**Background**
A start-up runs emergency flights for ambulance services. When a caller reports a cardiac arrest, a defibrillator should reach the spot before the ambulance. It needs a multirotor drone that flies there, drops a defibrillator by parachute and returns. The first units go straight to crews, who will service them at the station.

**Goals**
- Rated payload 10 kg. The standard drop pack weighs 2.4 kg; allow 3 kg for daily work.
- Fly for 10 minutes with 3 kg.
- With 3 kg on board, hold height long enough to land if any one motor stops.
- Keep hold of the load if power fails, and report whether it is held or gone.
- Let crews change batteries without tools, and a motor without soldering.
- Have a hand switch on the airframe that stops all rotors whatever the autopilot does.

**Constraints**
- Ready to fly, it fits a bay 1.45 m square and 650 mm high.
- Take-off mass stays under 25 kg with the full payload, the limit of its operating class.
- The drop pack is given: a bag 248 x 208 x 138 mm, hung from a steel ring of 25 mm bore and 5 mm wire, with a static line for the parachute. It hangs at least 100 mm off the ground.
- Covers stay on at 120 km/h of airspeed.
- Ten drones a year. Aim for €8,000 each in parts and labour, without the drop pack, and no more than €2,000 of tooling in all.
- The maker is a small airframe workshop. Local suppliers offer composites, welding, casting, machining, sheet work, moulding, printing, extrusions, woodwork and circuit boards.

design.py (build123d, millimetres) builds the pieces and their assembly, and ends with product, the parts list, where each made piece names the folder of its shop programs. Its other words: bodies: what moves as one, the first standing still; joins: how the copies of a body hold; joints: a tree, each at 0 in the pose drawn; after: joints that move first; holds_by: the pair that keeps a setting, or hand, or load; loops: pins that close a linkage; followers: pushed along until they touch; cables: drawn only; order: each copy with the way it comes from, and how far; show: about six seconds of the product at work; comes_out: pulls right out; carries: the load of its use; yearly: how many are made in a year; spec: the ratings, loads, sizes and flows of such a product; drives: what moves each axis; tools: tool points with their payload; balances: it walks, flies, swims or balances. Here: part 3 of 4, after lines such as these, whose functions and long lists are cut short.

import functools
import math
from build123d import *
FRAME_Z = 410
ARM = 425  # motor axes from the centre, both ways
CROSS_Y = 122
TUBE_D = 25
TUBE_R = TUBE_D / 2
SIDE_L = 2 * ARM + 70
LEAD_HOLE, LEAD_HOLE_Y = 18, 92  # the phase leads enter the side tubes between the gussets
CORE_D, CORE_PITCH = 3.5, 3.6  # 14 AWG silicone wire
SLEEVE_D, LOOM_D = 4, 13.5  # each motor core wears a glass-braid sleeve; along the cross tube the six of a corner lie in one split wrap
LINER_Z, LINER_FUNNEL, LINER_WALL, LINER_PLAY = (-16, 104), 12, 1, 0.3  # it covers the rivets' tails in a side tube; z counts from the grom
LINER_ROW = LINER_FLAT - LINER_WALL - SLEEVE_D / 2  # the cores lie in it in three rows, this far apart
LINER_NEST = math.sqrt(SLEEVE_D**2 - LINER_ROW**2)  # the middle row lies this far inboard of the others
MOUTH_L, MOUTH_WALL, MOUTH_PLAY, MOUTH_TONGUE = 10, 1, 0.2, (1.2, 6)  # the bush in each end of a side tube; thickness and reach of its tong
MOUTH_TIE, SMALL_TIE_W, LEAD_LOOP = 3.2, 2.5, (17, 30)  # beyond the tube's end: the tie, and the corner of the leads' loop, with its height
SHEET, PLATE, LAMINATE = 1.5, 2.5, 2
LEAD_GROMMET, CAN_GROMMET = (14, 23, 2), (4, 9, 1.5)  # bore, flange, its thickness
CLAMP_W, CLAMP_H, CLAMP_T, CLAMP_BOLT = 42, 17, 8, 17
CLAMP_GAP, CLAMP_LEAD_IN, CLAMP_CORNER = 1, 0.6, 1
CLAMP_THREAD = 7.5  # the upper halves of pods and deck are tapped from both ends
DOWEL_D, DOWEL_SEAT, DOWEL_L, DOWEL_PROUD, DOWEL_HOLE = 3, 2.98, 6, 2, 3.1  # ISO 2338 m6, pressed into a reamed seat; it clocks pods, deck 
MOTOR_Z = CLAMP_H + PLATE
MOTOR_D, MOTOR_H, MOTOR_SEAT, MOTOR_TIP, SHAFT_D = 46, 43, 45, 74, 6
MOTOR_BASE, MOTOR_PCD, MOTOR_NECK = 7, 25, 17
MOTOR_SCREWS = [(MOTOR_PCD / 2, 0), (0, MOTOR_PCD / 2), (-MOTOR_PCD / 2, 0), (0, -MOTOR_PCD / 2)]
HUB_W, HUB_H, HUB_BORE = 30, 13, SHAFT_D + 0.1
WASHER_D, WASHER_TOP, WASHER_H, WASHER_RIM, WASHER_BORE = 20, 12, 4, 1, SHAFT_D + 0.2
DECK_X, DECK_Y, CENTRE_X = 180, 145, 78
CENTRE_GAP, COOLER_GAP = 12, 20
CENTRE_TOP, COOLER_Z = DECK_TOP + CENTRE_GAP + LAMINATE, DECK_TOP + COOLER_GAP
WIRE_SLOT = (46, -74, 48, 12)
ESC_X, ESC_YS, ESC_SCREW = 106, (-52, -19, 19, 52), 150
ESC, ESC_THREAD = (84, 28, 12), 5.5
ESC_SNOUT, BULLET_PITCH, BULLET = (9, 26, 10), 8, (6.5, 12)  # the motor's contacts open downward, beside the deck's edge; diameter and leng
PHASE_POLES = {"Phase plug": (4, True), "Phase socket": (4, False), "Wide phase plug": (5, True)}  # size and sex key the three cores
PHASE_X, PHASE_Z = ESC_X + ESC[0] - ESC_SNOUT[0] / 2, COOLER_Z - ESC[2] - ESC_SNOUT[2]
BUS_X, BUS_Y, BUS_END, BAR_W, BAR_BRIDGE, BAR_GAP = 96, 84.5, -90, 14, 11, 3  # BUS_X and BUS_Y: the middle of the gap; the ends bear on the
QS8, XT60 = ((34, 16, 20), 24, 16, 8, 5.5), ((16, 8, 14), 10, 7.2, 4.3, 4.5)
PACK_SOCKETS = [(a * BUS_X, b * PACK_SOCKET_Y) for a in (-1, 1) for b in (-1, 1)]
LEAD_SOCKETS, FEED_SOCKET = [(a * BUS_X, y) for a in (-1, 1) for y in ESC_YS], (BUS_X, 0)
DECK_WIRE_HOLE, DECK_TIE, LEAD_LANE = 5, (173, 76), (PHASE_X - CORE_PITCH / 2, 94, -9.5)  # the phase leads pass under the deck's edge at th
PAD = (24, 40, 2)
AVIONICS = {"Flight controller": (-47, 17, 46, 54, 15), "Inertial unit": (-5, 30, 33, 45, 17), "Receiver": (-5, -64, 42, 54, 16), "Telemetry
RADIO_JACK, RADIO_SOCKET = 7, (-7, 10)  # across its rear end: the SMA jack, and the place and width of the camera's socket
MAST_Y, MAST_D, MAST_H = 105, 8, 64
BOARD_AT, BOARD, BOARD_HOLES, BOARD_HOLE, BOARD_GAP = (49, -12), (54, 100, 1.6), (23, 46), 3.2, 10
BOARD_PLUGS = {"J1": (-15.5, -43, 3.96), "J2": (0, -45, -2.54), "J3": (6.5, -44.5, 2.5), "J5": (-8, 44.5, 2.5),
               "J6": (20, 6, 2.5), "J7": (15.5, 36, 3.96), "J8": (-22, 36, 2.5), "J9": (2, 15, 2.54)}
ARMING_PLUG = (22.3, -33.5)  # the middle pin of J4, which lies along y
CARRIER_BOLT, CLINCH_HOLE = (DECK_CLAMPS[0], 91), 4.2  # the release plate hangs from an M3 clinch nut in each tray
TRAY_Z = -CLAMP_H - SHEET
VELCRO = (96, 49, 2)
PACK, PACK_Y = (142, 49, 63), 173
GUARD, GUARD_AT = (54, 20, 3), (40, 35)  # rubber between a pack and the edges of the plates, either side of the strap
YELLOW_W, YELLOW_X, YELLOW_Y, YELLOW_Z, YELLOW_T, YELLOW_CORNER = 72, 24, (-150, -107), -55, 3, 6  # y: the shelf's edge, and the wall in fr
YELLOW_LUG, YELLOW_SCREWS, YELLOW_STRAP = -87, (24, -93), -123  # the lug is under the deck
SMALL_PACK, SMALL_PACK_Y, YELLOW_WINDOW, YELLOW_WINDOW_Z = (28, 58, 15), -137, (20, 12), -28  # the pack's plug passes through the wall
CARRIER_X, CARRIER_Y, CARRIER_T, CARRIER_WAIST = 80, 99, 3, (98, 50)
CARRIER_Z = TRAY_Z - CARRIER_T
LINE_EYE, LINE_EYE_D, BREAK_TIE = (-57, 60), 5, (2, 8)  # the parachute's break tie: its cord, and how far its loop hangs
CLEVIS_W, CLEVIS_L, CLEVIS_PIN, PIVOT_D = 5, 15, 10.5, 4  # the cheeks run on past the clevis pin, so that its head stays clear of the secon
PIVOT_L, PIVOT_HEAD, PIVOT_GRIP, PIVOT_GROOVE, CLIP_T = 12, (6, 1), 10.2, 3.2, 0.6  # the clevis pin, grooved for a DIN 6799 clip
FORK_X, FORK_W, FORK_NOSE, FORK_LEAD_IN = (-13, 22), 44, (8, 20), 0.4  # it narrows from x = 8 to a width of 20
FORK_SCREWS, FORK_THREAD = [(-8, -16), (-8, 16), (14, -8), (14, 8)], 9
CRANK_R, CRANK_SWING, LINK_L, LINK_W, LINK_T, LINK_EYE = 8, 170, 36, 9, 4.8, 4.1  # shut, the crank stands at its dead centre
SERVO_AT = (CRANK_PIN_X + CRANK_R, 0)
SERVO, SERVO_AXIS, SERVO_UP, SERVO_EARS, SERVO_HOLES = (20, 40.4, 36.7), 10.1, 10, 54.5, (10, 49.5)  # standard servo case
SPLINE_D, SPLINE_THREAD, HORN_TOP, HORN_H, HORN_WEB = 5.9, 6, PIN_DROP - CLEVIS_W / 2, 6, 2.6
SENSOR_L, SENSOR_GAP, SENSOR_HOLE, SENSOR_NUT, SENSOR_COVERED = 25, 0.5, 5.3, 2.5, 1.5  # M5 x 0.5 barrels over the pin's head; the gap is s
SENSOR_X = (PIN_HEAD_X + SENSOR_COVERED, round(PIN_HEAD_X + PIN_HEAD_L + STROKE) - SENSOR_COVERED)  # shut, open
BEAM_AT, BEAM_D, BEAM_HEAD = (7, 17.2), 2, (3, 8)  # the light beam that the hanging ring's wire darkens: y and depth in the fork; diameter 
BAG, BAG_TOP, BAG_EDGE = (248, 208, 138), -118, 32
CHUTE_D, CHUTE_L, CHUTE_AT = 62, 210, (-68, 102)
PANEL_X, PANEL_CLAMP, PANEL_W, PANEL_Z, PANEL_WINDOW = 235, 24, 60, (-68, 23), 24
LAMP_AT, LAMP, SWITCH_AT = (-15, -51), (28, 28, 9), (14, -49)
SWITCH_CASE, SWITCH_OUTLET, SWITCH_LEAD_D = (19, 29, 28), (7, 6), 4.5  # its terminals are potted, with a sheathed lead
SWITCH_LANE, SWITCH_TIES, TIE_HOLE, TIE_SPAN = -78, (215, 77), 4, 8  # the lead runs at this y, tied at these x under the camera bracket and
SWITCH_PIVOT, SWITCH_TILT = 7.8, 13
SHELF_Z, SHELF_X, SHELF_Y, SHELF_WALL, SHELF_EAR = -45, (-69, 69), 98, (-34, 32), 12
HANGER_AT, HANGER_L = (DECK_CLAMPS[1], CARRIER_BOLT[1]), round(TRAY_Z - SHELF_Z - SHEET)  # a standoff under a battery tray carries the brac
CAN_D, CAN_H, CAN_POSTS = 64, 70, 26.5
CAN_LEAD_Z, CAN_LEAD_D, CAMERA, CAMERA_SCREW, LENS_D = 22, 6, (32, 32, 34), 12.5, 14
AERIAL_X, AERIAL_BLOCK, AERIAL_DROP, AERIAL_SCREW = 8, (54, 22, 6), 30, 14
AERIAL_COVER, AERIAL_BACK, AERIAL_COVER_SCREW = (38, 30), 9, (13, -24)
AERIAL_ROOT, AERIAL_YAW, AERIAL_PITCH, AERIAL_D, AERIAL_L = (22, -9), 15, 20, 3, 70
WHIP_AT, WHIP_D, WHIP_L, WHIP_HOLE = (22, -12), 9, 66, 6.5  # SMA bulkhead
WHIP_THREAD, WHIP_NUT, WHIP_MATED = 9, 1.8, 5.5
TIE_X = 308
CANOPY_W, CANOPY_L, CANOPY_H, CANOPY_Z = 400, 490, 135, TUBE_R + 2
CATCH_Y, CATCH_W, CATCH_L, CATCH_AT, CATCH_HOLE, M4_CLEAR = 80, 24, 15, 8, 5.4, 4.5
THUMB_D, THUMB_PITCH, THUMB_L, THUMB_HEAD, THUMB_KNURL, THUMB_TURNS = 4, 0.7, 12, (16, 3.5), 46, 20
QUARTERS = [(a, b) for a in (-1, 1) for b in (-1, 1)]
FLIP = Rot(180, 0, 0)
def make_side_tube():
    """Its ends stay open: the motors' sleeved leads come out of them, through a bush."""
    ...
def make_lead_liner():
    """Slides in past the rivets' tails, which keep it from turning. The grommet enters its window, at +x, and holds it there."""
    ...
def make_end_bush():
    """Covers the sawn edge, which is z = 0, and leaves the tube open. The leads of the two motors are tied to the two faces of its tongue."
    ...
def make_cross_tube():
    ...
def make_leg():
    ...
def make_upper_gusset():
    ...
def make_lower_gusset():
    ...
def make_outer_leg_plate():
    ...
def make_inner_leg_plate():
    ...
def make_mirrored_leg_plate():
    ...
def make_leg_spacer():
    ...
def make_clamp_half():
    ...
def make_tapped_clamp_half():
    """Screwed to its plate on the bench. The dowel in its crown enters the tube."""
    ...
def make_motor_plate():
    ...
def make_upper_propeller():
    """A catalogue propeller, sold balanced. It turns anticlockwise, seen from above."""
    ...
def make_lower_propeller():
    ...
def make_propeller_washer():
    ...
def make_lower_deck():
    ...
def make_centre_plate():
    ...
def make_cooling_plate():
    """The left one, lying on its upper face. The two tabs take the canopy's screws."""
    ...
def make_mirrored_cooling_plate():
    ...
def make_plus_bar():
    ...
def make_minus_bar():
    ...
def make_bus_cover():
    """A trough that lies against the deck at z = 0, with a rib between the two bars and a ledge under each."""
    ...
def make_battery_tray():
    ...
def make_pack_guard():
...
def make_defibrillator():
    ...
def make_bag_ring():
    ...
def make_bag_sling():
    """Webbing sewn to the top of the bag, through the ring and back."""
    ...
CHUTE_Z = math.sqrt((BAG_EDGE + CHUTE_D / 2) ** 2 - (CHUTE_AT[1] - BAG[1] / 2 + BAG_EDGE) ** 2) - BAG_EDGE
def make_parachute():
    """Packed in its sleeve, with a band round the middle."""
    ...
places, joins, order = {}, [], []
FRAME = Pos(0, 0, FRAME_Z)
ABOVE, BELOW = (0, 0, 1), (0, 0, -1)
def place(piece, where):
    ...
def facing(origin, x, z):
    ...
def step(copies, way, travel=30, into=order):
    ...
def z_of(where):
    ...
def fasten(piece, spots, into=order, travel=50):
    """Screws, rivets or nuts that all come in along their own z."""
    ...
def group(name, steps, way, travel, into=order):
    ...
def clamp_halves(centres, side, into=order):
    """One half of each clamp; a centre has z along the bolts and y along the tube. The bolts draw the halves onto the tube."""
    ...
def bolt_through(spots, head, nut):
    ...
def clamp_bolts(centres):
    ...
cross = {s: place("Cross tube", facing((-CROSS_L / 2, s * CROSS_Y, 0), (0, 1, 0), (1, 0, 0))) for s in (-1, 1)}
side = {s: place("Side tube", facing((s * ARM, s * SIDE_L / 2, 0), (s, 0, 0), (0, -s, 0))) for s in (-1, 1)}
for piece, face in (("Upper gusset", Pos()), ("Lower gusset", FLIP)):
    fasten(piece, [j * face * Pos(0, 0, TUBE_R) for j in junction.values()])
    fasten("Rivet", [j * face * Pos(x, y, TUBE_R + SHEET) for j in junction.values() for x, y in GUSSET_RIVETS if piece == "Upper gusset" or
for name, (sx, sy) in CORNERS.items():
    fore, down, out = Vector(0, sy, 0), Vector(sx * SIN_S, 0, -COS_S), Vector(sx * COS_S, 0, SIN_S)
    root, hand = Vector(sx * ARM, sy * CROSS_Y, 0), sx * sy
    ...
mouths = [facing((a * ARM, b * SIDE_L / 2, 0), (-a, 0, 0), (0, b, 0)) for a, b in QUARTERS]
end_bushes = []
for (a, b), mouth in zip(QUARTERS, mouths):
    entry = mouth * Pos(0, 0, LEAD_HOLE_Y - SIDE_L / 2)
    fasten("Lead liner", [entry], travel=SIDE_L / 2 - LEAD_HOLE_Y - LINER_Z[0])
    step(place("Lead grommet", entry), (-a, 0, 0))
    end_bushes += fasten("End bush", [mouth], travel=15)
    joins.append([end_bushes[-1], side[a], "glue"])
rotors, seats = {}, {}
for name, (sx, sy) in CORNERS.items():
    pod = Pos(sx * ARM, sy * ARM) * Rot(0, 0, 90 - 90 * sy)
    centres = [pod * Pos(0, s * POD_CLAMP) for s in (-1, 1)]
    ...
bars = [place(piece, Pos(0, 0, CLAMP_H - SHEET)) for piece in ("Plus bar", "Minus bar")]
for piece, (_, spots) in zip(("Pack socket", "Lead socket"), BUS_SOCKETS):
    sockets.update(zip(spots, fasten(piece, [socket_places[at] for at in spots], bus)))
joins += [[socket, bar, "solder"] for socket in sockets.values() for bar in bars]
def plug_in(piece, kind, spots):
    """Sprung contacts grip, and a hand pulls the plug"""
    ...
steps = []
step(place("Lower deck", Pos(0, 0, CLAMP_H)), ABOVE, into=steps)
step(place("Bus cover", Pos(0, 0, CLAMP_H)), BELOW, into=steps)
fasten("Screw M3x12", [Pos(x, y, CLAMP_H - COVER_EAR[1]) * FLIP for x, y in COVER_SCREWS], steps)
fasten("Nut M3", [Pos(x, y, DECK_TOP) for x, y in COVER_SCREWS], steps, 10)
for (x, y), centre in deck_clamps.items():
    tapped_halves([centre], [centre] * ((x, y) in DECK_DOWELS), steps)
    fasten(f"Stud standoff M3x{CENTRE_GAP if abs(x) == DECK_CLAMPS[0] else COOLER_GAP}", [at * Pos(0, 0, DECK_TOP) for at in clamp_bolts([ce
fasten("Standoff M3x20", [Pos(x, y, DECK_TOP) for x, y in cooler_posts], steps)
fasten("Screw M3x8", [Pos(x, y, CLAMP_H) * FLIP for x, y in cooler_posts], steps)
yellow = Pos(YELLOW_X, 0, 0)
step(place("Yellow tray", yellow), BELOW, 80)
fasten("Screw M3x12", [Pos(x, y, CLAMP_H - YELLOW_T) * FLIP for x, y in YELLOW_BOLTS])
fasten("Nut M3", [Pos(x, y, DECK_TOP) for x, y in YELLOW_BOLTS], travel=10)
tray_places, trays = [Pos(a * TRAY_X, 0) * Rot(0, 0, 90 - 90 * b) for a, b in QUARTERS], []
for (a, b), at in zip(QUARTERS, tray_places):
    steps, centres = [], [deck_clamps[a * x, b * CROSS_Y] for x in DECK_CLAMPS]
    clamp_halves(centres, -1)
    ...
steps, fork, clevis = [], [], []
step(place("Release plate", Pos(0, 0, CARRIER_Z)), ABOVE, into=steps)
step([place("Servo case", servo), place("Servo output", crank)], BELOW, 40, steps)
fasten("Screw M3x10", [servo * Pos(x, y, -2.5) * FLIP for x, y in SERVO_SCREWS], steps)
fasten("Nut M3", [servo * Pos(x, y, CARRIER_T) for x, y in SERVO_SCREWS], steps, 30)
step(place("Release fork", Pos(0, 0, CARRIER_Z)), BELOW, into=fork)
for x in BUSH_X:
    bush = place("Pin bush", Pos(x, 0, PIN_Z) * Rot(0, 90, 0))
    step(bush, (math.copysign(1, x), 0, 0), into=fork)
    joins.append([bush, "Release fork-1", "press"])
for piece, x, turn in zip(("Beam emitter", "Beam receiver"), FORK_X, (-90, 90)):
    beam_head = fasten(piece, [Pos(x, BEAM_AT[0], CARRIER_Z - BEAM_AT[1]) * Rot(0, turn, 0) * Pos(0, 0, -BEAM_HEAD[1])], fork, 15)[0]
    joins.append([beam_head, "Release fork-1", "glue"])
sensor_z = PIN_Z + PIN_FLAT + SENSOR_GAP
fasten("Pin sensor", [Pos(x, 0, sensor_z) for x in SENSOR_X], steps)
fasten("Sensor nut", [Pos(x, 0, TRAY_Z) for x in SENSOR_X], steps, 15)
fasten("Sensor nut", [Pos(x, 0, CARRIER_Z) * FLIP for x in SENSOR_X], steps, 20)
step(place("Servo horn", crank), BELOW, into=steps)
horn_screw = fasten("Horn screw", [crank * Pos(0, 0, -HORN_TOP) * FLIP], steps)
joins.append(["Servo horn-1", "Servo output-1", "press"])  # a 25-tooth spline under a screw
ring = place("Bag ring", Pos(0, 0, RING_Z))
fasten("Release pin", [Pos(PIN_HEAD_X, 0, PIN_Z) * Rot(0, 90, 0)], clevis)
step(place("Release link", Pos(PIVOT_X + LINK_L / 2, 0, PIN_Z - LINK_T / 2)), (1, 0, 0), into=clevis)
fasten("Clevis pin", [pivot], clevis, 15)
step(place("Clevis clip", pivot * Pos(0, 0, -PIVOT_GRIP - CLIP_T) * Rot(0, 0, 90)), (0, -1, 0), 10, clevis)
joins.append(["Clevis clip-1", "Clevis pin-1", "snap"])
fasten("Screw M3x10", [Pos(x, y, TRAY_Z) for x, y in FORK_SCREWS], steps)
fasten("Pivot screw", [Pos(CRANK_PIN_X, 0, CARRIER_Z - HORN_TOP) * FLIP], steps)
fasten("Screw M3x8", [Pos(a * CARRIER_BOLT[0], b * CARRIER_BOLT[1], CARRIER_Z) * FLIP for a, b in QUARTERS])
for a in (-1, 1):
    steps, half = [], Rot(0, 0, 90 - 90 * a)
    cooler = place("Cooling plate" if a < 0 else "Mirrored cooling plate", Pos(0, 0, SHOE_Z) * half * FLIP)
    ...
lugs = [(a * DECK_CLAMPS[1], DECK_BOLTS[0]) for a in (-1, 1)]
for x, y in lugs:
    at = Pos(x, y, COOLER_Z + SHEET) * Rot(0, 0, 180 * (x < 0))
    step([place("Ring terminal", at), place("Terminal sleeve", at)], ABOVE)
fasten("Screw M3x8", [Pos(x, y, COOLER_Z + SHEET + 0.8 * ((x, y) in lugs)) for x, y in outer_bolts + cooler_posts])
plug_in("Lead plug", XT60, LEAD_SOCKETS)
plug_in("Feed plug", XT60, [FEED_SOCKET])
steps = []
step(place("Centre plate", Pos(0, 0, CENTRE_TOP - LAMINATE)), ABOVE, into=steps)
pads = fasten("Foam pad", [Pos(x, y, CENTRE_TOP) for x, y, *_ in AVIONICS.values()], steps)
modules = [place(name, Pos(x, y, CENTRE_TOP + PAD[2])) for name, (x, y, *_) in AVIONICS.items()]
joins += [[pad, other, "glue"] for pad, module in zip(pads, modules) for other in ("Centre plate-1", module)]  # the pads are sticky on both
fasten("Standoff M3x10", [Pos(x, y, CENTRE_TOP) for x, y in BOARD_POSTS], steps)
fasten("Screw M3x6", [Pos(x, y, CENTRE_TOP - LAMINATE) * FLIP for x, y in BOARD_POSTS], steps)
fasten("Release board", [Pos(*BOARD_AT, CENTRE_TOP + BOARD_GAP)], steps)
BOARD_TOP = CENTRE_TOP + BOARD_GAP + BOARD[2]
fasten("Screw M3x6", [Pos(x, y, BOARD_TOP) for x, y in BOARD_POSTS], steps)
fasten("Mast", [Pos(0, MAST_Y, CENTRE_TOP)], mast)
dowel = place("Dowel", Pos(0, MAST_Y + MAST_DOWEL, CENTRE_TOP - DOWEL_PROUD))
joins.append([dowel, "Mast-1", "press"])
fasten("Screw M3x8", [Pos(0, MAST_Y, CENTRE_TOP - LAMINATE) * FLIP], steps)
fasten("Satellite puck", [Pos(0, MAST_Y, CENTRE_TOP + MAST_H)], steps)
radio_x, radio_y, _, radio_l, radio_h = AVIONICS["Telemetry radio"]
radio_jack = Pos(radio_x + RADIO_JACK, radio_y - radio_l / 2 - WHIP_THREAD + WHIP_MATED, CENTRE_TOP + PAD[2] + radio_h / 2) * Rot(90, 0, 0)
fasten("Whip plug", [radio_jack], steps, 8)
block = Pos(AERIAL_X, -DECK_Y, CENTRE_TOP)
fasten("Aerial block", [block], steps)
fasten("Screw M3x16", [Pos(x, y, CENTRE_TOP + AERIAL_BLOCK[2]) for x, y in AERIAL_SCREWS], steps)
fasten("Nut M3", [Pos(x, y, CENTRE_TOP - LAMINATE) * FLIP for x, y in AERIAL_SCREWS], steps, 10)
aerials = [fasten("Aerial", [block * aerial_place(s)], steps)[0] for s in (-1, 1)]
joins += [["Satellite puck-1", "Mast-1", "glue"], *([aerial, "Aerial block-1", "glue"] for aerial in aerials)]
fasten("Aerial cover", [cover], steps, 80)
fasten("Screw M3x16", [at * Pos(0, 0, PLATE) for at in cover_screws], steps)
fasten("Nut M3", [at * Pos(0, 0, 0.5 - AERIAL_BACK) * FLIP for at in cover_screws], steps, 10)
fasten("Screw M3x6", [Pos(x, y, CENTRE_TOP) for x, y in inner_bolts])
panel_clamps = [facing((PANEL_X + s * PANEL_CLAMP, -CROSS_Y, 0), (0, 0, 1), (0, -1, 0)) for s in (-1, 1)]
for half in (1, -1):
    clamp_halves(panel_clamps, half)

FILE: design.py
steps, panel = [], Pos(PANEL_X, -CROSS_Y - CLAMP_H, 0) * Rot(90, 0, 0)
fasten("Switch plate", [panel], steps)
switch = panel * Pos(*SWITCH_AT)
lever = switch * Pos(0, 0, SWITCH_PIVOT)
bat = Vector(z_of(lever * Rot(SWITCH_TILT, 0, 0))) * 25  # plate and nut pass along the leaning lever
steps.append({"put": [place("Switch body", switch), place("Switch lever", lever * Rot(SWITCH_TILT, 0, 0))], "path": [[0, 12.5, 0], list(-bat)]})
steps.append({"put": [place("Switch nut", switch * Pos(0, 0, PLATE))], "path": [[0, -10, 0], list(bat)]})
fasten("Status lamp", [panel * Pos(*LAMP_AT, PLATE)], steps)
joins.append(["Status lamp-1", "Switch plate-1", "glue"])
group("panel", steps, (0, -1, 0), 40)
steps, shelf = [], Pos(PANEL_X, 0, SHELF_Z)
fasten("Camera bracket", [shelf], steps)
fasten("Camera", [shelf * Pos(0, 0, SHEET)], steps)
fasten("Standoff M3x70", [shelf * Pos(x, y, SHEET) * Rot(0, 0, 120 * k) for k, (x, y) in enumerate(CAN_SCREWS)], steps)
fasten("Screw M3x6", [shelf * Pos(x, y) * FLIP for x, y in CAN_SCREWS + [(0, -CAMERA_SCREW), (0, CAMERA_SCREW)]], steps)
can = []
fasten("Camera can", [shelf * Pos(0, 0, SHEET)], can)
step(place("Can grommet", shelf * Pos(0, 0, SHEET + CAN_LEAD_Z) * Rot(0, 0, 180)), (-1, 0, 0), into=can)
group("can", can, ABOVE, 80, steps)
joins.append(["Camera can-1", "Camera bracket-1", "glue"])  # a bead of sealant
fasten("Can lid", [shelf * Pos(0, 0, SHEET + CAN_H)], steps)
fasten("Screw M3x6", [shelf * Pos(x, y, 2 * SHEET + CAN_H) for x, y in CAN_SCREWS], steps)
fasten("Stud standoff M3x25", [Pos(*HANGER_AT, TRAY_Z) * FLIP])
group("camera", steps, BELOW, 100)
bolt_through(clamp_bolts(panel_clamps), CLAMP_H + PLATE, -CLAMP_H - SHEET)
fasten("Screw M3x6", [Pos(*HANGER_AT, SHELF_Z) * FLIP])

# Telemetry whip
whip_clamp = [Pos(ARM, 0)]
for half in (1, -1):
    clamp_halves(whip_clamp, half)
fasten("Whip plate", [Pos(ARM, 0, CLAMP_H)])
bolt_through(clamp_bolts(whip_clamp), CLAMP_H + PLATE, -CLAMP_H)
whip = Pos(ARM + WHIP_AT[0], WHIP_AT[1], CLAMP_H)
step(place("Whip", whip), BELOW, 15)
fasten("Whip nut", [whip * Pos(0, 0, PLATE)], travel=15)
fasten("Whip plug", [whip * Pos(0, 0, PLATE + WHIP_THREAD - WHIP_MATED)])
ties = [place("Cable tie", facing((a * TIE_X, b * CROSS_Y, 0), (0, b, 0), (b, 0, 0))) for a, b in QUARTERS]
joins += [[tie, cross[b], "tie"] for tie, (a, b) in zip(ties, QUARTERS)]
deck_ties = [place("Deck tie", Pos(0, b * DECK_TIE[1]) * Rot(0, 0, 90 - 90 * a)) for a, b in QUARTERS]
joins += [[tie, "Lower deck-1", "tie"] for tie in deck_ties]
pod_ties = [place("Pod tie", mouth * Pos(0, 0, MOUTH_TIE) * Rot(90, 0, 0)) for mouth in mouths]
joins += [[tie, bush, "tie"] for tie, bush in zip(pod_ties, end_bushes)]
lead_ties = [place("Bracket tie", Pos(SWITCH_TIES[0], SWITCH_LANE, SHELF_Z) * Rot(0, 0, 90) * FLIP), place("Release tie", Pos(SWITCH_TIES[1], SWITCH_LANE, TRAY_Z) * Rot(0, 0, 90))]
joins += [[tie, plate, "tie"] for tie, plate in zip(lead_ties, ("Camera bracket-1", "Release plate-1"))]
order.append({"put": ties + deck_ties + pod_ties + lead_ties, "in_place": "tied"})

# Propellers
for axis, (base, seat, up, stator) in seats.items():
    blade = place("Upper propeller", seat) if up > 0 else place("Lower propeller", seat * Pos(0, 0, HUB_H) * Rot(0, 180, 0))
    step(blade, (0, 0, up), 40)
    rotors[axis] += [blade, *fasten("Propeller washer", [seat * Pos(0, 0, HUB_H)]), *fasten("Propeller nut", [seat * Pos(0, 0, HUB_H + WASHER_H)])]

# Packs
velcros = fasten("Hook pad", [at * Pos(0, PACK_Y, -CLAMP_H) for at in tray_places])
packs = []
for at in tray_places:
    steps = []
    packs += fasten("Flight pack", [at * Pos(0, PACK_Y, PACK_Z)], steps)
    guards = fasten("Pack guard", [at * Pos(s * GUARD_AT[0], PACK_Y - PACK[1] / 2, GUARD_AT[1]) * Rot(90, 0, 0) for s in (-1, 1)], steps)
    joins += [[guard, packs[-1], "glue"] for guard in guards]
    group(f"pack {len(packs)}", steps, ABOVE, 80)
for at, tray, velcro, pack in zip(tray_places, trays, velcros, packs):
    strap, buckle = (place(piece, at * Rot(0, 0, 90)) for piece in ("Pack strap", "Strap buckle"))
    order.append({"put": [strap], "in_place": "threaded"})
    step(buckle, z_of(at * Rot(-90, 0, 0)))  # it comes sewn to its strap
    joins += [[velcro, tray, "glue"], [strap, tray, "tie"], [strap, pack, "tie"]]  # the strap closes by hook and loop, and opens to change the pack
plug_in("Pack plug", QS8, PACK_SOCKETS)
cushion = place("Foam pad", yellow * Pos(0, YELLOW_STRAP - 6, YELLOW_Z + YELLOW_T))
step(cushion, (0, -1, 0), 70)
step(place("Avionics pack", yellow * Pos(0, SMALL_PACK_Y, YELLOW_Z + YELLOW_T + PAD[2])), (0, -1, 0), 70)
joins.append([cushion, "Avionics pack-1", "glue"])
order.append({"put": [place("Small strap", yellow * Pos(0, YELLOW_STRAP, YELLOW_Z))], "in_place": "threaded"})
joins += [["Small strap-1", other, "tie"] for other in ("Yellow tray-1", "Avionics pack-1")]  # hook and loop too

# At 120 km/h of airspeed it lifts by 76 N, of which each front screw takes 48 N in shear: 2.3 MPa in the hole of its shoe.
steps = []
canopy = [place("Canopy", Pos(0, 0, CANOPY_Z))]
step(canopy, ABOVE, into=steps)
for at in SHOE_PLACES:
    canopy.append(place("Canopy shoe", at))
    step(canopy[-1], BELOW, 60, steps)
    joins.append([canopy[-1], canopy[0], "glue"])
group("canopy", steps, ABOVE, 120)
thumbs = {f"canopy screw {k}": (fasten("Canopy screw", [seat], travel=15), seat) for k, seat in enumerate(THUMB_SEATS, 1)}

# Drop load
load = [place(piece, Pos(0, 0, BAG_TOP)) for piece in ("Bag", "Defibrillator")] + [place("Parachute", Pos(*CHUTE_AT, BAG_TOP + CHUTE_Z))]
step(load, BELOW, 40)
sling = place("Bag sling", Pos(0, 0, BAG_TOP))  # it comes sewn to the bag, with the ring on it
order.append({"put": [sling], "in_place": "threaded"})
order.append({"put": [place("Break tie", Pos(0, LINE_EYE[1], CARRIER_Z))], "in_place": "tied"})
joins.append(["Break tie-1", "Release plate-1", "tie"])

if __name__ == "__main__":
    def copies(piece, shape):
        return [where * shape for where in places[piece]]

    assembly = Compound(children=[
        *copies("Cross tube", make_cross_tube()),  # Cross tube
        *copies("Side tube", make_side_tube()),  # Side tube
        *copies("Upper gusset", make_upper_gusset()),  # Upper gusset
        *copies("Lower gusset", make_lower_gusset()),  # Lower gusset
        *copies("Inner leg plate", make_inner_leg_plate()),  # Inner leg plate
        *copies("Mirrored leg plate", make_mirrored_leg_plate()),  # Mirrored leg plate
        *copies("Outer leg plate", make_outer_leg_plate()),  # Outer leg plate
        *copies("Leg spacer", make_leg_spacer()),  # Leg spacer
        *copies("Front leg", make_leg()),  # Front leg
        *copies("Rear leg", make_leg()),  # Rear leg
        *copies("Front foot", make_foot()),  # Front foot
        *copies("Rear foot", make_foot()),  # Rear foot
        *copies("Clamp half", make_clamp_half()),  # Clamp half
        *copies("Tapped clamp half", make_tapped_clamp_half()),  # Tapped clamp half
        *copies("Dowel", make_dowel(DOWEL_D, DOWEL_L)),  # Dowel
        *copies("Motor plate", make_motor_plate()),  # Motor plate
        *copies("Motor base", make_motor_base()),  # Motor base
        *copies("Motor stator", make_motor_stator()),  # Motor stator
        *copies("Motor winding", make_motor_winding()),  # Motor winding
        *copies("Motor bearing", make_motor_bearing()),  # Motor bearing
        *copies("Motor bell", make_motor_bell()),  # Motor bell
        *copies("Motor magnets", make_motor_magnets()),  # Motor magnets
        *copies("Motor shaft", make_motor_shaft()),  # Motor shaft
        *copies("Motor circlip", make_motor_circlip()),  # Motor circlip
        *copies("Upper propeller", make_upper_propeller()),  # Upper propeller
        *copies("Lower propeller", make_lower_propeller()),  # Lower propeller
        *copies("Propeller washer", make_propeller_washer()),  # Propeller washer
        *copies("Propeller nut", make_lock_nut(6, 10, 5.2, 7)),  # Propeller nut
        *copies("Lower deck", make_lower_deck()),  # Lower deck
        *copies("Plus bar", make_plus_bar()),  # Plus bar
        *copies("Minus bar", make_minus_bar()),  # Minus bar
        *copies("Bus cover", make_bus_cover()),  # Bus cover
        *copies("Pack socket", make_socket(QS8)),  # Pack socket
        *copies("Pack plug", make_plug(QS8)),  # Pack plug
        *copies("Lead socket", make_socket(XT60)),  # Lead socket
        *copies("Lead plug", make_plug(XT60)),  # Lead plug
        *copies("Feed plug", make_plug(XT60)),  # Feed plug
        *copies("Phase plug", make_bullet(*PHASE_POLES["Phase plug"])),  # Phase plug
        *copies("Phase socket", make_bullet(*PHASE_POLES["Phase socket"])),  # Phase socket
        *copies("Wide phase plug", make_bullet(*PHASE_POLES["Wide phase plug"])),  # Wide phase plug
        *copies("Cooling plate", make_cooling_plate()),  # Cooling plate
        *copies("Mirrored cooling plate", make_mirrored_cooling_plate()),  # Mirrored cooling plate
        *copies("Speed controller", make_speed_controller()),  # Speed controller
        *copies("Ring terminal", make_ring_terminal()),  # Ring terminal
        *copies("Terminal sleeve", make_terminal_sleeve()),  # Terminal sleeve
        *copies("Centre plate", make_centre_plate()),  # Centre plate
        *copies("Foam pad", make_foam_pad()),  # Foam pad
        *copies("Flight controller", make_module(*AVIONICS["Flight controller"][2:])),  # Flight controller
        *copies("Inertial unit", make_module(*AVIONICS["Inertial unit"][2:])),  # Inertial unit
        *copies("Receiver", make_module(*AVIONICS["Receiver"][2:])),  # Receiver
        *copies("Telemetry radio", make_radio()),  # Telemetry radio
        *copies("Release board", make_release_board()),  # Release board
        *copies("Mast", make_mast()),  # Mast
        *copies("Satellite puck", make_puck()),  # Satellite puck
        *copies("Aerial block", make_aerial_block()),  # Aerial block
        *copies("Aerial cover", make_aerial_cover()),  # Aerial cover
        *copies("Aerial", make_aerial()),  # Aerial
        *copies("Battery tray", make_battery_tray()),  # Battery tray
        *copies("Clinch nut", make_clinch_nut(3, CLINCH_HOLE, 6.3, 1.5)),  # Clinch nut
        *copies("Hook pad", make_case(*VELCRO, 1)),  # Hook pad
        *copies("Pack guard", make_pack_guard()),  # Pack guard
        *copies("Flight pack", make_pack(PACK)),  # Flight pack
        *copies("Pack strap", make_pack_strap()),  # Pack strap
        *copies("Strap buckle", make_strap_buckle()),  # Strap buckle
        *copies("Yellow tray", make_yellow_tray()),  # Yellow tray
        *copies("Avionics pack", make_pack(SMALL_PACK)),  # Avionics pack

        *copies("Small strap", make_small_strap()),  # Small strap
        *copies("Release plate", make_release_plate()),  # Release plate
        *copies("Release fork", make_release_fork()),  # Release fork
        *copies("Pin bush", make_bush()),  # Pin bush
        *copies("Release pin", make_release_pin()),  # Release pin
        *copies("Clevis pin", make_clevis_pin()),  # Clevis pin
        *copies("Clevis clip", make_clevis_clip()),  # Clevis clip
        *copies("Release link", make_release_link()),  # Release link
        *copies("Pivot screw", make_pivot_screw()),  # Pivot screw
        *copies("Servo case", make_servo_case()),  # Servo case
        *copies("Servo output", make_servo_output()),  # Servo output
        *copies("Servo horn", make_servo_horn()),  # Servo horn
        *copies("Pin sensor", make_sensor()),  # Pin sensor
        *copies("Beam emitter", make_beam_head()),  # Beam emitter
        *copies("Beam receiver", make_beam_head()),  # Beam receiver
        *copies("Sensor nut", make_panel_nut(5, 7, SENSOR_NUT)),  # Sensor nut
        *copies("Horn screw", make_countersunk_screw(8)),  # Horn screw
        *copies("Break tie", make_break_tie()),  # Break tie
        *copies("Switch plate", make_switch_plate()),  # Switch plate
        *copies("Switch body", make_switch_body()),  # Switch body
        *copies("Switch lever", make_switch_lever()),  # Switch lever
        *copies("Switch nut", make_panel_nut(12, 14, 2.5)),  # Switch nut
        *copies("Status lamp", make_status_lamp()),  # Status lamp
        *copies("Camera bracket", make_camera_bracket()),  # Camera bracket
        *copies("Camera", make_camera()),  # Camera
        *copies("Camera can", make_camera_can()),  # Camera can
        *copies("Can lid", make_can_lid()),  # Can lid
        *copies("Whip plate", make_whip_plate()),  # Whip plate
        *copies("Whip", make_whip()),  # Whip
        *copies("Whip nut", make_panel_nut(6.3, 8, WHIP_NUT)),  # Whip nut
        *copies("Whip plug", make_whip_plug()),  # Whip plug
        *copies("Cable tie", make_cable_tie()),  # Cable tie
        *copies("Deck tie", make_deck_tie()),  # Deck tie
        *copies("Pod tie", make_pod_tie()),  # Pod tie
        *copies("Bracket tie", make_lead_tie(SHEET)),  # Bracket tie
        *copies("Release tie", make_lead_tie(CARRIER_T)),  # Release tie
        *copies("Lead liner", make_lead_liner()),  # Lead liner
        *copies("End bush", make_end_bush()),  # End bush
        *copies("Lead grommet", make_grommet(TUBE_D, LEAD_HOLE, *LEAD_GROMMET)),  # Lead grommet
        *copies("Can grommet", make_grommet(CAN_D, CAN_LEAD_D, *CAN_GROMMET)),  # Can grommet
        *copies("Canopy", make_canopy()),  # Canopy
        *copies("Canopy shoe", make_canopy_shoe()),  # Canopy shoe
        *copies("Canopy nut", make_clinch_nut(THUMB_D, CATCH_HOLE, 7.9, 2)),  # Canopy nut
        *copies("Canopy screw", make_thumb_screw()),  # Canopy screw
        *copies("Bag", make_bag()),  # Bag
        *copies("Defibrillator", make_defibrillator()),  # Defibrillator
        *copies("Bag sling", make_bag_sling()),  # Bag sling
        *copies("Bag ring", make_bag_ring()),  # Bag ring
        *copies("Parachute", make_parachute()),  # Parachute
        *copies("Rivet", make_rivet(2)),  # Rivet
        *copies("Long rivet", make_rivet(3)),  # Long rivet
        *copies("Screw M3x6", make_screw(6)),  # Screw M3x6
        *copies("Screw M3x8", make_screw(8)),  # Screw M3x8
        *copies("Screw M3x10", make_screw(10)),  # Screw M3x10
        *copies("Screw M3x12", make_screw(12)),  # Screw M3x12
        *copies("Screw M3x16", make_screw(16)),  # Screw M3x16
        *copies("Screw M3x25", make_cap_screw(25)),  # Screw M3x25
        *copies("Screw M3x45", make_cap_screw(45)),  # Screw M3x45
        *copies("Nut M3", make_lock_nut(3, 5.5, 2.4, 4)),  # Nut M3
        *copies("Standoff M3x10", make_standoff(BOARD_GAP)),  # Standoff M3x10
        *copies("Stud standoff M3x12", make_stud_standoff(CENTRE_GAP)),  # Stud standoff M3x12
        *copies("Stud standoff M3x20", make_stud_standoff(COOLER_GAP)),  # Stud standoff M3x20
        *copies("Stud standoff M3x25", make_stud_standoff(HANGER_L)),  # Stud standoff M3x25
        *copies("Standoff M3x20", make_standoff(COOLER_GAP)),  # Standoff M3x20
        *copies("Standoff M3x70", make_standoff(CAN_H)),  # Standoff M3x70
    ])


def point(where, *offset):
    return [round(v, 2) for v in (FRAME * where * Pos(*offset)).position]


def thread(male, d, pitch, start, end):
    return {"male": male, "d": d, "pitch": pitch, "from": list(start), "to": list(end)}


def made(piece, material, finish, **more):
    return {piece: {"folder": piece.lower().replace(" ", "_"), "material": material, "finish": finish, **more}}


def bought(name, material, finish, grams, **more):
    return {"bought": name, "material": material, "finish": finish, "grams": grams, **more}


def lead(d, finish, *corners, radius=0):
    """A cable on the frame along straight runs, with a round bend at each corner."""
    corners, radius = [Vector(c) + Vector(0, 0, FRAME_Z) for c in corners], radius or 3.2 * d
    ways = [(b - a).normalized() for a, b in zip(corners, corners[1:])]
    path = [(corners[0], ways[0])]
    for corner, before, after in zip(corners[1:], ways, ways[1:]):
        half = math.radians(before.get_angle(after)) / 2
        reach, bulge = radius * math.tan(half), (after - before).normalized() * radius * (1 / math.cos(half) - 1)
        path += [(corner - before * reach, before), (corner + bulge, (before + after).normalized()), (corner + after * reach, after)]
    path.append((corners[-1], ways[-1]))
    path = [p for p, q in zip(path, path[1:]) if (p[0] - q[0]).length > 0.8] + path[-1:]
    return {"d": d, "finish": finish, "through": [["frame", [round(v, 2) for v in at], [round(v, 4) for v in way]] for at, way in path]}


def board_pin(plug, pin):
    x, y, pitch = BOARD_PLUGS[plug]
    return BOARD_AT[0] + x + pitch * (pin - 1), BOARD_AT[1] + y


def from_board(plug, pin, lane, top):
    """Up from a plug on the release board, and across to above the slot in the centre plate."""
    x, y = board_pin(plug, pin)
    return (x, y, BOARD_TOP), (x, y, top), (lane, WIRE_SLOT[1], top)


def socket_of(module, end, across):
    x, y, wide, long, high = AVIONICS[module]
    return x + across, y + end * (long / 2 - 3), CENTRE_TOP + PAD[2] + high / 2


def into(socket, y):
    return (socket[0], y, socket[2]), socket


# Supply rails
#   22.2 V, 150 A in hover, 260 A with 10 kg and 472 A for seconds, which is the eight controllers' limit of 59 A each: four 6S packs of 160 A, each with its 125 A fuse, 8 AWG leads
#     and 150 A QS8-S plug (the isolators); the covered bus; an XT60 and 14 AWG to each 70 A speed controller. A pack gives 118 A at most; with one out, the others give 87 A in a hover with 10 kg.
#   22.2 V, 0.4 A: the feed plug, with its own fuse, to J6 of the release board.
#   5 V, 1.5 A: two 2 A converters on that board, each with its own fuse and ideal diode, so either carries all. U1 runs on the bus; U3 runs on the bus, or on the 2S pack if the feed is lost.
#     J5 feeds the flight controller, and through it receiver, inertial unit, puck, lamp, radio, camera and the ring's light barrier. J5 also gives it the volts of bus and 2S pack.
#   7.4 V, 1 A: the 2S pack on J1. Q1 connects it only while the servo moves, or while the drone is armed and the flight controller signals flight on U2's command line.
#     So it doesn't drain on the ground, and there the 5 V and U4's arming end with the flight packs, wherever the lever stands.
#     J2 feeds the servo through a 1.1 A resettable fuse, which a stall (2.6 A) trips.
# Each motor: its own speed controller, three bullet connectors, three 14 AWG cores for 200 C in glass-braid sleeves through the tubes, no encoder and no brake.
#   A motor's cores (8.3 milliohm a metre) lose 13 W a metre in hover and 28 with 10 kg; the six in a tube then warm by some 70 K in the flight's 6 minutes.
# Stop: the pulses for the speed controllers pass from J8 through buffer U5 to J9. The toggle on J4 blocks it by two ways, either of which is enough, whatever the autopilot does.
#   First: U4 enables U5 only while the ARM contact is closed, so a lead that is cut or pulled stops the rotors. Second: the SAFE contact blocks U5's other enable directly.
#   U4 arms only when the lever comes from safe, so packs plugged in with the lever at arm start nothing, and a broken SAFE core shows, because the drone won't arm.
#   ARM and its common run twice, through both poles of the switch, and J4 latches, so no single core or contact stops the rotors in flight. The lead carries 2 mA.
# Servo: pulses from U2. Pin sensors: J3, read by U2 and by the flight controller, which won't take off before the pin is shut.
#   The ring's light barrier goes straight to the flight controller. It reports the load as held while the pin is shut and the beam dark, and as gone when the beam is light.
#   Dark with the pin open is neither: the ring is stuck or the beam fouled.
#   It must see light before each load is hung, so a dirty or dead beam shows on the ground.
#   If the pin isn't shut within a second, U2 draws it back, so a pinched ring never seems to hang.
# Camera and telemetry share one 5.8 GHz digital link. Each cooling plate sheds static charge through a 1 mm2 lead, J7 and 100 kilohm, so it is no way back to the packs.
RED, DARK, SIGNAL = "red rubber", "black rubber", "#e8702a rubber"
PACK_PLUG_TOP, LEAD_PLUG_TOP = (CLAMP_H + kind[0][2] + kind[1] for kind in (QS8, XT60))
cables = []
for a, b in QUARTERS:
    lane_x, lane_y, lane_z = LEAD_LANE
    loom_x, grommet_x, beside = lane_x + 16, ARM - TUBE_R - LEAD_GROMMET[2], CROSS_Y - TUBE_R - LOOM_D / 2 - 0.1
    quarter = lambda *run: [(a * x, b * y, z) for x, y, z in run]
    cables.append(lead(LOOM_D, DARK, *quarter((loom_x, lane_y, lane_z), (loom_x + 9, lane_y, lane_z), (258, lane_y, 7.5), (TIE_X - 12, beside, 0), (TIE_X + 26, beside, 0), (385, LEAD_HOLE_Y, 0), (grommet_x, LEAD_HOLE_Y, 0))))
    for up, y, sleeve in ((1, ESC_YS[3], "#3c424c rubber"), (-1, ESC_YS[2], "white rubber")):
        for k in (-1, 0, 1):
            x, z, pin, row = lane_x + up * CORE_PITCH / 2, lane_z + k * CORE_PITCH, y + k * BULLET_PITCH, lane_y - up * CORE_PITCH / 2
            aside = [(x, pin + 14, z)] * (up < 0)
            cables.append(lead(CORE_D, DARK, *quarter((PHASE_X, pin, PHASE_Z - BULLET[1]), (PHASE_X, pin, z), *aside, (x, row, z), (loom_x, row, z)), radius=3 * CORE_D))
            # Two abreast in three nested rows through grommet and liner, then a quarter turn of twist, and three abreast on each face of the bush's tongue
            across, high, level, turn = (up + abs(k) - 0.5) * LINER_NEST, -k * LINER_ROW, up * (SLEEVE_D + MOUTH_TONGUE[0]) / 2, SIDE_L / 2 + LEAD_LOOP[0]
            entry, lane, off, mouth_y = LEAD_HOLE_Y - 0.4 - across, ARM - 0.4 + across, k * SLEEVE_D, LEAD_HOLE_Y + LINER_Z[1]
            cables.append(lead(SLEEVE_D, sleeve, *quarter((grommet_x, entry, high), (lane, entry, high), (lane, mouth_y - LINER_FUNNEL, high), (ARM + across, mouth_y, high),
                                                          (ARM + across + off, ARM - 120, across + high),
                                                          (ARM + off, ARM, level), (ARM + off, turn, level), (ARM + off, turn, up * LEAD_LOOP[1]),
                                                          (ARM + off, ARM + math.sqrt(MOTOR_D**2 / 4 - off**2), up * (MOTOR_Z + MOTOR_BASE / 2))), radius=3 * SLEEVE_D))
for x, y in PACK_SOCKETS:
    for sign, colour in ((1, RED), (-1, DARK)):
        pole, pack_y, top = math.copysign(BUS_X - sign * QS8[2] / 2, x), math.copysign(PACK_Y - 14, y), PACK_PLUG_TOP + 27
        cables.append(lead(6.5, colour, (pole, pack_y, PACK_Z + PACK[2]), (pole, pack_y, top), (pole, y, top), (pole, y, PACK_PLUG_TOP), radius=25))
for k, (x, y) in enumerate(LEAD_SOCKETS):
    a = math.copysign(1, x)
    for sign, colour, reach, top in ((1, RED, ESC_X + 28, 58), (-1, DARK, ESC_X + 17, 53)):
        pole = a * (BUS_X - sign * XT60[2] / 2)
        cables.append(lead(CORE_D, colour, (pole, y, LEAD_PLUG_TOP), (pole, y, top), (a * reach, y, top), (a * reach, y, COOLER_Z), radius=top - 42))
    start, pin, back, end = socket_of("Flight controller", 1, 4 * k - 14), board_pin("J8", 8 - k), 70 - 2 * k, (a * (ESC_X + 5), y - 9)
    cables.append(lead(1.6, SIGNAL if k % 3 else "#d9b23a rubber", *into(start, back)[::-1], (start[0], back, 58), (pin[0], back, 58), (*pin, 58), (*pin, BOARD_TOP), radius=5))
    cables.append(lead(1.6, DARK, (*board_pin("J9", k + 1), BOARD_TOP), (*board_pin("J9", k + 1), 72), (*end, 68), (*end, COOLER_Z), radius=8))
for pin, sign, colour in ((1, 1, RED), (2, -1, DARK)):
    pole, end = (BUS_X - sign * XT60[2] / 2, FEED_SOCKET[1]), board_pin("J6", pin)
    cables.append(lead(1.8, colour, (*pole, LEAD_PLUG_TOP), (*pole, 57 + 3 * pin), (*end, 57 + 3 * pin), (*end, BOARD_TOP)))
for pin, (x, y) in enumerate(lugs, 1):
    a, z, end = math.copysign(1, x), COOLER_Z + SHEET + 3.3, board_pin("J7", pin)
    cables.append(lead(2.5, RED, (x - a * 31, y, z), (a * 120, y, z), (a * 72, 94, 56), (a * 68, 80, 64), (end[0], 48, 70), (*end, 70), (*end, BOARD_TOP)))
for k in range(3):
    start, end = socket_of("Receiver", 1, -13 + 3 * k), socket_of("Flight controller", -1, 8 + 3 * k)
    cables.append(lead(1.6, SIGNAL, *into(start, -29 + 3 * k)[::-1], *into(end, -29 + 3 * k)))
for s in (-1, 1):
    start, x, y = socket_of("Receiver", -1, 13 + 2 * s), AERIAL_X + 2 * s, -DECK_Y - AERIAL_BACK + 2
    floor, behind = (tuple((block * aerial_place(s) * Pos(0, 0, depth)).position) for depth in (0, -5.5))
    window_z = CENTRE_TOP + AERIAL_ROOT[1] + 0.5
    cables.append(lead(1.1, "grey rubber", start, (x, y, start[2]), (x, y, window_z), (x, behind[1], window_z), behind, floor))
# The light barrier's two leads rise through release plate and deck, and pass round the left edge of the centre plate
beam_y, beam_z = BEAM_AT[0], CARRIER_Z - BEAM_AT[1]
for k, run in enumerate((((FORK_X[0], beam_y, beam_z), (-45, beam_y, beam_z), (-45, beam_y, -8)),
                         ((FORK_X[1], beam_y, beam_z), (29, beam_y, beam_z), (29, 36, beam_z), (29, 36, -8)))):
    end, y = socket_of("Flight controller", 1, 2 * k - 18.2), 56 + 3 * k
    cables.append(lead(1.2, SIGNAL, *run, (-50, y - 16, -8), (-50, y - 16, 26), (-84, y, 26), (-84, y, end[2]), *into(end, y)))
lamp_x, lamp_y, slot_y = PANEL_X + LAMP_AT[0], -CROSS_Y - CLAMP_H - PLATE - LAMP[2] / 2, WIRE_SLOT[1]
servo_lead, pack_lead_z = (SERVO_AT[0], SERVO_AT[1] - SERVO_AXIS, CARRIER_Z + 22), YELLOW_Z + YELLOW_T + PAD[2] + SMALL_PACK[2]
whip_x, camera_z, pack_lead_y = ARM + WHIP_AT[0], SHELF_Z + SHEET + CAN_LEAD_Z, SMALL_PACK_Y + SMALL_PACK[1] / 2 - 3.5
camera_socket, whip_end = socket_of("Telemetry radio", -1, RADIO_SOCKET[0]), tuple((radio_jack * Pos(0, 0, 18)).position)
arming, outlet = tuple(a + b for a, b in zip(BOARD_AT, ARMING_PLUG)), tuple((switch * Pos(0, 0, -SWITCH_CASE[2] - SWITCH_OUTLET[1])).position)
on_release, under_shelf = TRAY_Z + SWITCH_LEAD_D / 2, SHELF_Z - SWITCH_LEAD_D / 2
cables += [
    lead(4, DARK, *into(socket_of("Flight controller", -1, -15), -36)[::-1], (-78, -36, 76), (-72, 62, 82), (-14, 90, 74), (18, 96, 70), (radio_x, 136, 72), *into(socket_of("Telemetry radio", 1, 0), 136)),
    lead(3, DARK, (14, MAST_Y, CENTRE_TOP + MAST_H), (14, MAST_Y, 80), (22, MAST_Y - 10, 50), *into(socket_of("Inertial unit", 1, 6), 76)),
    *(lead(2, colour, *into(socket_of("Inertial unit", -1, k - 6), -6 - k)[::-1], (k - 11, -6 - k, 60), (k - 47, -18 - k, 60), *into(socket_of("Flight controller", -1, k), -18 - k)) for k, colour in ((0, DARK), (3, RED))),
    lead(3, DARK, (*board_pin("J5", 5), BOARD_TOP), (*board_pin("J5", 5), 78), (-53, -26, 78), *into(socket_of("Flight controller", -1, -6), -26)),
    lead(3, DARK, (lamp_x, lamp_y, LAMP_AT[1] + LAMP[1] / 2), (lamp_x, lamp_y, -12), (206, lamp_y - 1, 6), (190, -140, 8), (188, -CROSS_Y, 28), (104, -CROSS_Y + 4, 28), (84, -CROSS_Y + 4, 44),
         (-40, -108, 47), (-57, -60, 44), *into(socket_of("Flight controller", -1, -10), -40)),
    lead(1.5, SIGNAL, *from_board("J2", 2, 43.5, 62), (43.5, slot_y, servo_lead[2]), *into(servo_lead, -25)),
    *(lead(2, DARK, *from_board("J3", pin, lane, 62), (lane, slot_y, 3 * pin - 8), (x, 0, 3 * pin - 8), (x, 0, sensor_z + SENSOR_L)) for pin, lane, x in zip((2, 3), (46, 48.5), SENSOR_X)),
    *(lead(1.8, colour, *from_board("J1", pin, lane, 62), (lane, slot_y, YELLOW_WINDOW_Z), (lane, pack_lead_y, YELLOW_WINDOW_Z), (lane, pack_lead_y, pack_lead_z)) for pin, lane, colour in ((1, 28, RED), (2, 31, DARK))),
    lead(SWITCH_LEAD_D, DARK, (*arming, BOARD_TOP), (*arming, 72), (53.5, slot_y, 72), (53.5, slot_y, on_release), (SWITCH_TIES[1] - 6, SWITCH_LANE, on_release), (108, SWITCH_LANE, on_release),
         (150, SWITCH_LANE, under_shelf), (outlet[0], SWITCH_LANE, under_shelf), outlet),
    lead(2, DARK, (PANEL_X - CAMERA[0] / 2, 0, camera_z), (160, 0, camera_z), (120, -40, -10), (37, slot_y, -10), (37, slot_y, 82), (camera_socket[0], 48, 82), *into(camera_socket, 48)),
    lead(2.5, DARK, (whip_x, WHIP_AT[1], CLAMP_H + PLATE + WHIP_THREAD - WHIP_MATED + 18), (whip_x, WHIP_AT[1], 53), (420, -16, 46), (398, -26, 12), (380, -76, -9), (300, -82, -9), (200, -82, 3), (41, -81, -2), (41, slot_y, 86),
         (whip_end[0], whip_end[1] - 8.5, 86), *into(whip_end, whip_end[1] - 8.5)),
]
# The 1.5 m static line is sewn to the parachute's crown, and its upper end hangs in the break tie. It draws the parachute once the bag is clear of the legs.
# The tie then parts, the whole line leaves with the load, and no more than the tie's 50 mm stays aboard, 280 from the nearest blade tip.
tie_x, tie_z, hank_x, hank_z = LINE_EYE[0] + LINE_EYE_D, CARRIER_Z - BREAK_TIE[1] - BREAK_TIE[0] / 2, CHUTE_AT[0] - CHUTE_L / 2, BAG_TOP + CHUTE_Z
hank = [(hank_x + x, CHUTE_AT[1] + y + dy, hank_z + z) for y in (-9, 0) for x, dy, z in ((-28, 0, -12), (-24, 2, -42), (4, 4, -54), (-6, 6, -18))]
static_line = lead(2.5, "white fabric", (tie_x, LINE_EYE[1], tie_z), (tie_x, LINE_EYE[1], -56), (hank_x - 6, LINE_EYE[1] + 10, hank_z + 8), *hank, (hank_x - 14, CHUTE_AT[1], hank_z), (hank_x, CHUTE_AT[1], hank_z), radius=7.5)
for stop in static_line["through"][4:]:
    stop[0] = "load"
cables.append(static_line)

ALLOY, BENDING_ALLOY, WHITE, BLACK, ORANGE = "aluminium 6061-T6", "aluminium 5052-H32", "white paint", "black anodised", "#ff3a17"
MOTOR = "brushless outrunner motor 3926, 450 KV, 46 x 43, 22.2 V, 42 A rated, 60 A peak, M6 propeller shaft"
PROPELLER = "two-blade beech propeller 17 x 6 inch, varnished and balanced, 6 bore, "
SERVO_NAME = "hobby servo standard 60 g digital 2 N m, 180 deg, 7.4 V"
SWITCH_NAME = "sealed panel toggle switch with keyed 12 mm bush, two-pole changeover, gold contacts, 28 V DC, potted five-core lead"
STRAP_NAME = "hook-and-loop battery strap 20 x 300 with buckle"
LOAD_NAME = "defibrillator drop pack: padded bag, sling, ring and 1.7 m parachute"
LUG_NAME = "crimp ring terminal M3 for 0.5 to 1.5 mm2, under a yellow shrink sleeve"
RIVET_NAME = "blind rivet ISO 15979, zinc-plated steel, 1100 N in shear, 3.2 x 8, grip 3 to 5"  # set wet with primer against the aluminium, then painted over
TIE_NAME = "cable tie 3.6 x 140, nylon, 180 N"
SMALL_TIE_NAME = "cable tie 2.5 x 100, nylon, 80 N"
FOOT_NAME = "ribbed tube plug with domed head 28, for tube 25 x 1.5"
UNSCREWED = {name: 360 * THUMB_TURNS for name in thumbs}  # right out, and clear of the canopy's wall
SWING = 2880

product = {
    "name": "Coaxial eight-rotor defibrillator drone",
    "yearly": 10,
    "balances": True,
    "pieces": {
        **made("Cross tube", ALLOY, WHITE), **made("Side tube", ALLOY, WHITE),
        **made("Front leg", ALLOY, f"{ORANGE} paint", folder="leg"), **made("Rear leg", ALLOY, WHITE, folder="leg"),
        **made("Upper gusset", BENDING_ALLOY, WHITE), **made("Lower gusset", BENDING_ALLOY, WHITE),
        **made("Inner leg plate", BENDING_ALLOY, WHITE), **made("Mirrored leg plate", BENDING_ALLOY, WHITE), **made("Outer leg plate", BENDING_ALLOY, WHITE),
        **made("Leg spacer", ALLOY, BLACK), **made("Clamp half", ALLOY, BLACK), **made("Motor plate", ALLOY, BLACK),
        **made("Tapped clamp half", ALLOY, BLACK, threads=[thread(False, 3, 0.5, (s * CLAMP_BOLT, y, 0), (s * CLAMP_BOLT, y + way * CLAMP_THREAD, 0)) for s in (-1, 1) for y, way in ((CLAMP_H, -1), (CLAMP_GAP / 2, 1))]),
        "Upper propeller": bought(PROPELLER + "anticlockwise", "beech", "beech", 35), "Lower propeller": bought(PROPELLER + "clockwise", "beech", "beech", 35),
        **made("Propeller washer", ALLOY, BLACK),
        **made("Lower deck", "phenolic laminate", "black plastic"), **made("Centre plate", "phenolic laminate", "#33211d plastic"),
        **made("Plus bar", "copper", "tinned"), **made("Minus bar", "copper", "tinned"), **made("Bus cover", "PA12", "black plastic"),
        **made("Cooling plate", BENDING_ALLOY, "aluminium"), **made("Mirrored cooling plate", BENDING_ALLOY, "aluminium"),
        **made("Lead liner", "PA12", "white plastic"), **made("End bush", "PA12", "white plastic"),
        **made("Battery tray", BENDING_ALLOY, "aluminium"), **made("Pack guard", "rubber EPDM", DARK), **made("Yellow tray", "PA12", "#ffc413 plastic"),
        **made("Release plate", ALLOY, BLACK),
        **made("Release fork", ALLOY, "dark grey anodised", threads=[thread(False, 3, 0.5, (x, y, 0), (x, y, -FORK_THREAD)) for x, y in FORK_SCREWS]),
        **made("Release pin", "stainless steel 303", "stainless steel"), **made("Release link", "acetal (POM)", "white plastic"),
        **made("Release board", "FR4", "black"), **made("Foam pad", "foam", "dark grey foam"), **made("Mast", ALLOY, BLACK),
        **made("Aerial block", "PA12", "#b8c6d8 plastic"), **made("Aerial cover", ALLOY, BLACK), **made("Whip plate", ALLOY, BLACK),
        **made("Switch plate", ALLOY, BLACK), **made("Camera bracket", BENDING_ALLOY, "aluminium"), **made("Camera can", ALLOY, "aluminium"), **made("Can lid", BENDING_ALLOY, "aluminium"),
        **made("Canopy", "ASA", "white plastic"), **made("Canopy shoe", "ASA", "white plastic"),
        "Front foot": bought(FOOT_NAME, "rubber EPDM", f"{ORANGE} rubber", 8), "Rear foot": bought(FOOT_NAME + ", white", "rubber EPDM", "white rubber", 8),
        "Motor base": bought(MOTOR, "aluminium", BLACK, 31, threads=[thread(False, 3, 0.5, (x, y, 0), (x, y, MOTOR_BASE)) for x, y in MOTOR_SCREWS]),
        "Motor stator": bought(MOTOR, "silicon steel", "steel", 86), "Motor winding": bought(MOTOR, "copper", "copper", 50),
        "Motor bearing": bought(MOTOR, "bearing steel", "steel", 2.7), "Motor bell": bought(MOTOR, "aluminium and steel", BLACK, 69),
        "Motor magnets": bought(MOTOR, "neodymium", "nickel plated", 23), "Motor circlip": bought(MOTOR, "spring steel", "blackened steel", 0.3),
        "Motor shaft": bought(MOTOR, "steel", "blackened steel", 15, threads=[thread(True, 6, 1, (0, 0, MOTOR_SEAT + HUB_H), (0, 0, MOTOR_TIP))]),
        "Propeller nut": {"bought": "ISO7040 M6", "finish": "blackened steel"},
        "Speed controller": bought("brushless speed controller 70 A, 6S, optical input, current limit, finned heat sink, bullet contacts, 84 x 28 x 32", "circuit board in aluminium case", "#2a2838 plastic", 70,
                                   threads=[thread(False, 3, 0.5, (ESC_SCREW - ESC_X, 0, 0), (ESC_SCREW - ESC_X, 0, -ESC_THREAD))]),
        "Flight pack": bought("lithium polymer battery pack 6S 22.2 V 8 Ah 20 C with 125 A fuse, protection and thermistor, 142 x 49 x 63", "lithium polymer", "#2c3038 plastic", 950),
        "Avionics pack": bought("lithium polymer battery pack 2S 7.4 V 1 Ah with protection and thermistor, 58 x 28 x 15", "lithium polymer", "#2c3038 plastic", 52),
        "Pack socket": bought("QS8 connector socket, 8 mm contacts and solder cups, 150 A continuous", "brass in nylon", "black plastic", 20),
        "Lead socket": bought("XT60 connector socket, shrouded contacts, 4.3 mm solder cups, 60 A", "brass in nylon", "black plastic", 3.5),
        "Lead plug": bought("XT60 connector plug, 60 A", "brass in nylon", "black plastic", 3.5),
        "Feed plug": bought("XT60 connector plug with 3 A fuse in its lead", "brass in nylon", "#24468c plastic", 5),
        **{piece: bought(f"bullet connector {'plug' if male else 'socket'} {size} mm, single pole, gold-plated and sleeved, {20 * size} A", "brass in polyolefin", "#d8402a plastic", 0.4 * size)
           for piece, (size, male) in PHASE_POLES.items()},
        "Pack plug": bought("QS8-S anti-spark connector plug, 8 mm contacts, 150 A continuous", "brass in nylon", "black plastic", 24),
        "Ring terminal": bought(LUG_NAME, "copper", "tinned", 0.7), "Terminal sleeve": bought(LUG_NAME, "PVC", "yellow plastic", 0.6),
        "Flight controller": bought("flight controller module, 5 V 2 W, 8 motor outputs, switch input", "circuit board in aluminium case", "#c9ced6 plastic", 60),
        "Inertial unit": bought("inertial sensor module with barometer, 5 V, CAN", "circuit board in aluminium case", "#d8d8d2 plastic", 45),
        "Receiver": bought("radio control receiver module 2.4 GHz, 5 V", "circuit board in plastic case", "#3a2a2c plastic", 25),
        "Telemetry radio": bought("digital video and telemetry radio module 5.8 GHz, 5 V 3 W", "circuit board in aluminium case", "black plastic", 30,
                                  threads=[thread(True, 6.3, 0.7, (RADIO_JACK, -radio_l / 2, radio_h / 2), (RADIO_JACK, -radio_l / 2 - WHIP_THREAD, radio_h / 2))]),
        "Satellite puck": bought("satellite receiver and compass module 54 mm, 5 V, CAN", "circuit board in plastic case", "white plastic", 30),
        "Status lamp": bought("status LED module 28 x 28, 5 V 0.5 W", "plastic", "#e9e4d8 plastic", 12),
        "Camera": bought("camera module 32 x 32, 5 V 0.5 W", "circuit board in aluminium case", "black plastic", 35, threads=[thread(False, 3, 0.5, (0, s * CAMERA_SCREW, 0), (0, s * CAMERA_SCREW, 6)) for s in (-1, 1)]),
        "Aerial": bought("receiver aerial 2.4 GHz in guide tube 3 x 70", "nylon", "#ff6a45 plastic", 1),
        "Whip": bought("whip aerial 5.8 GHz with SMA bulkhead", "brass in rubber", "black plastic", 9, threads=[thread(True, 6.3, 0.7, (0, 0, PLATE), (0, 0, PLATE + WHIP_THREAD))]),
        "Whip nut": bought("SMA bulkhead nut, 8 across flats", "brass", "gold plated", 0.4, threads=[thread(False, 6.3, 0.7, (0, 0, 0), (0, 0, WHIP_NUT))]),
        "Whip plug": bought("SMA connector plug", "brass", "black plastic", 3, threads=[thread(False, 6.3, 0.7, (0, 0, 0), (0, 0, WHIP_MATED))]),
        "Servo case": bought(SERVO_NAME, "PA6, glass-filled", "black plastic", 58),
        "Servo output": bought(SERVO_NAME, "steel", "steel", 2, threads=[thread(False, 3, 0.5, (0, 0, HORN_WEB - HORN_TOP), (0, 0, HORN_WEB - HORN_TOP + SPLINE_THREAD))]),
        "Servo horn": bought("splined horn, 25 teeth, aluminium, 8 mm arm", "aluminium", "red anodised", 2.3, threads=[thread(False, 3, 0.5, (CRANK_R, 0, -HORN_TOP), (CRANK_R, 0, HORN_H - HORN_TOP))]),
        "Horn screw": {"bought": "ISO10642 M3x8", "finish": "stainless steel"},
        "Pivot screw": bought("shoulder screw 4 x 5, M3, 12.9", "alloy steel 12.9", "blackened steel", 1.6, threads=[thread(True, 3, 0.5, (0, 0, -1.5), (0, 0, -HORN_H))]),
        "Pin bush": bought("wrapped composite bush 5 x 7 x 5", "mild steel strip with sintered bronze and PTFE lining", "tin-plated steel", 0.71),
        "Dowel": {"bought": f"ISO2338 {DOWEL_D}x{DOWEL_L}", "finish": "stainless steel"},
        "Clevis pin": bought(f"headed clevis pin with groove, {PIVOT_D} x {PIVOT_L}, grip {PIVOT_GRIP}, stainless", "stainless steel 303", "stainless steel", 1.3),
        "Clevis clip": {"bought": f"DIN6799 {PIVOT_GROOVE}", "finish": "stainless steel"},
        "Clinch nut": {"bought": "CLINCH M3"}, "Canopy nut": {"bought": "CLINCH M4"},
        "Pin sensor": bought("inductive proximity sensor, M5 x 0.5 barrel, 25 long, 1.5 mm range, 5 V, NPN", "stainless steel", "stainless steel", 4, threads=[thread(True, 5, 0.5, (0, 0, 0), (0, 0, SENSOR_L))]),
        **{piece: bought("infrared light barrier, emitter and receiver in 3 mm barrels with leads, 5 V, NPN", "stainless steel", "stainless steel", 0.4) for piece in ("Beam emitter", "Beam receiver")},
        "Sensor nut": bought("panel nut M5 x 0.5", "brass", "nickel plated", 0.5, threads=[thread(False, 5, 0.5, (0, 0, 0), (0, 0, SENSOR_NUT))]),
        "Break tie": bought("break cord tie for a static line, parts at 50 N", "cotton cord", "white fabric", 0.1, flexible=True),
        "Switch body": bought(SWITCH_NAME, "brass and thermoset", "nickel plated", 30, threads=[thread(True, 12, 1, (0, 0, 0.5), (0, 0, 12))]),
        "Switch lever": bought(SWITCH_NAME, "brass", "chrome", 5),
        "Switch nut": bought("panel nut M12 x 1", "brass", "nickel plated", 1.5, threads=[thread(False, 12, 1, (0, 0, 0), (0, 0, 2.5))]),
        "Hook pad": bought("self-adhesive hook-and-loop pad 96 x 49", "nylon fabric", "black fabric", 3),
        "Pack strap": bought(STRAP_NAME, "nylon webbing", "black fabric", 5, flexible=True), "Strap buckle": bought(STRAP_NAME, "acetal", "#b9cfae plastic", 3),
        "Small strap": bought("hook-and-loop strap 20 x 130", "nylon webbing", "black fabric", 2, flexible=True),
        **{tie: bought(TIE_NAME, "pa66", "natural white nylon", 0.7, flexible=True) for tie in ("Cable tie", "Deck tie")},
        **{tie: bought(SMALL_TIE_NAME, "pa66", "natural white nylon", 0.2, flexible=True) for tie in ("Pod tie", "Bracket tie", "Release tie")},
        "Lead grommet": bought("open grommet, 18 hole, 14 bore, bent to a tube's 1.5 wall", "rubber EPDM", DARK, 1.6, flexible=True),
        "Can grommet": bought("open grommet, 6 hole, 4 bore, bent to a tube's 1.5 wall", "rubber EPDM", DARK, 0.23, flexible=True),
        "Canopy screw": bought("knurled thumb screw M4 x 12, low, head 16 x 3.5, with nylon locking patch", "stainless steel 303", "stainless steel", 6.3,
                               threads=[thread(True, THUMB_D, THUMB_PITCH, (0, 0, 0), (0, 0, -THUMB_L))]),
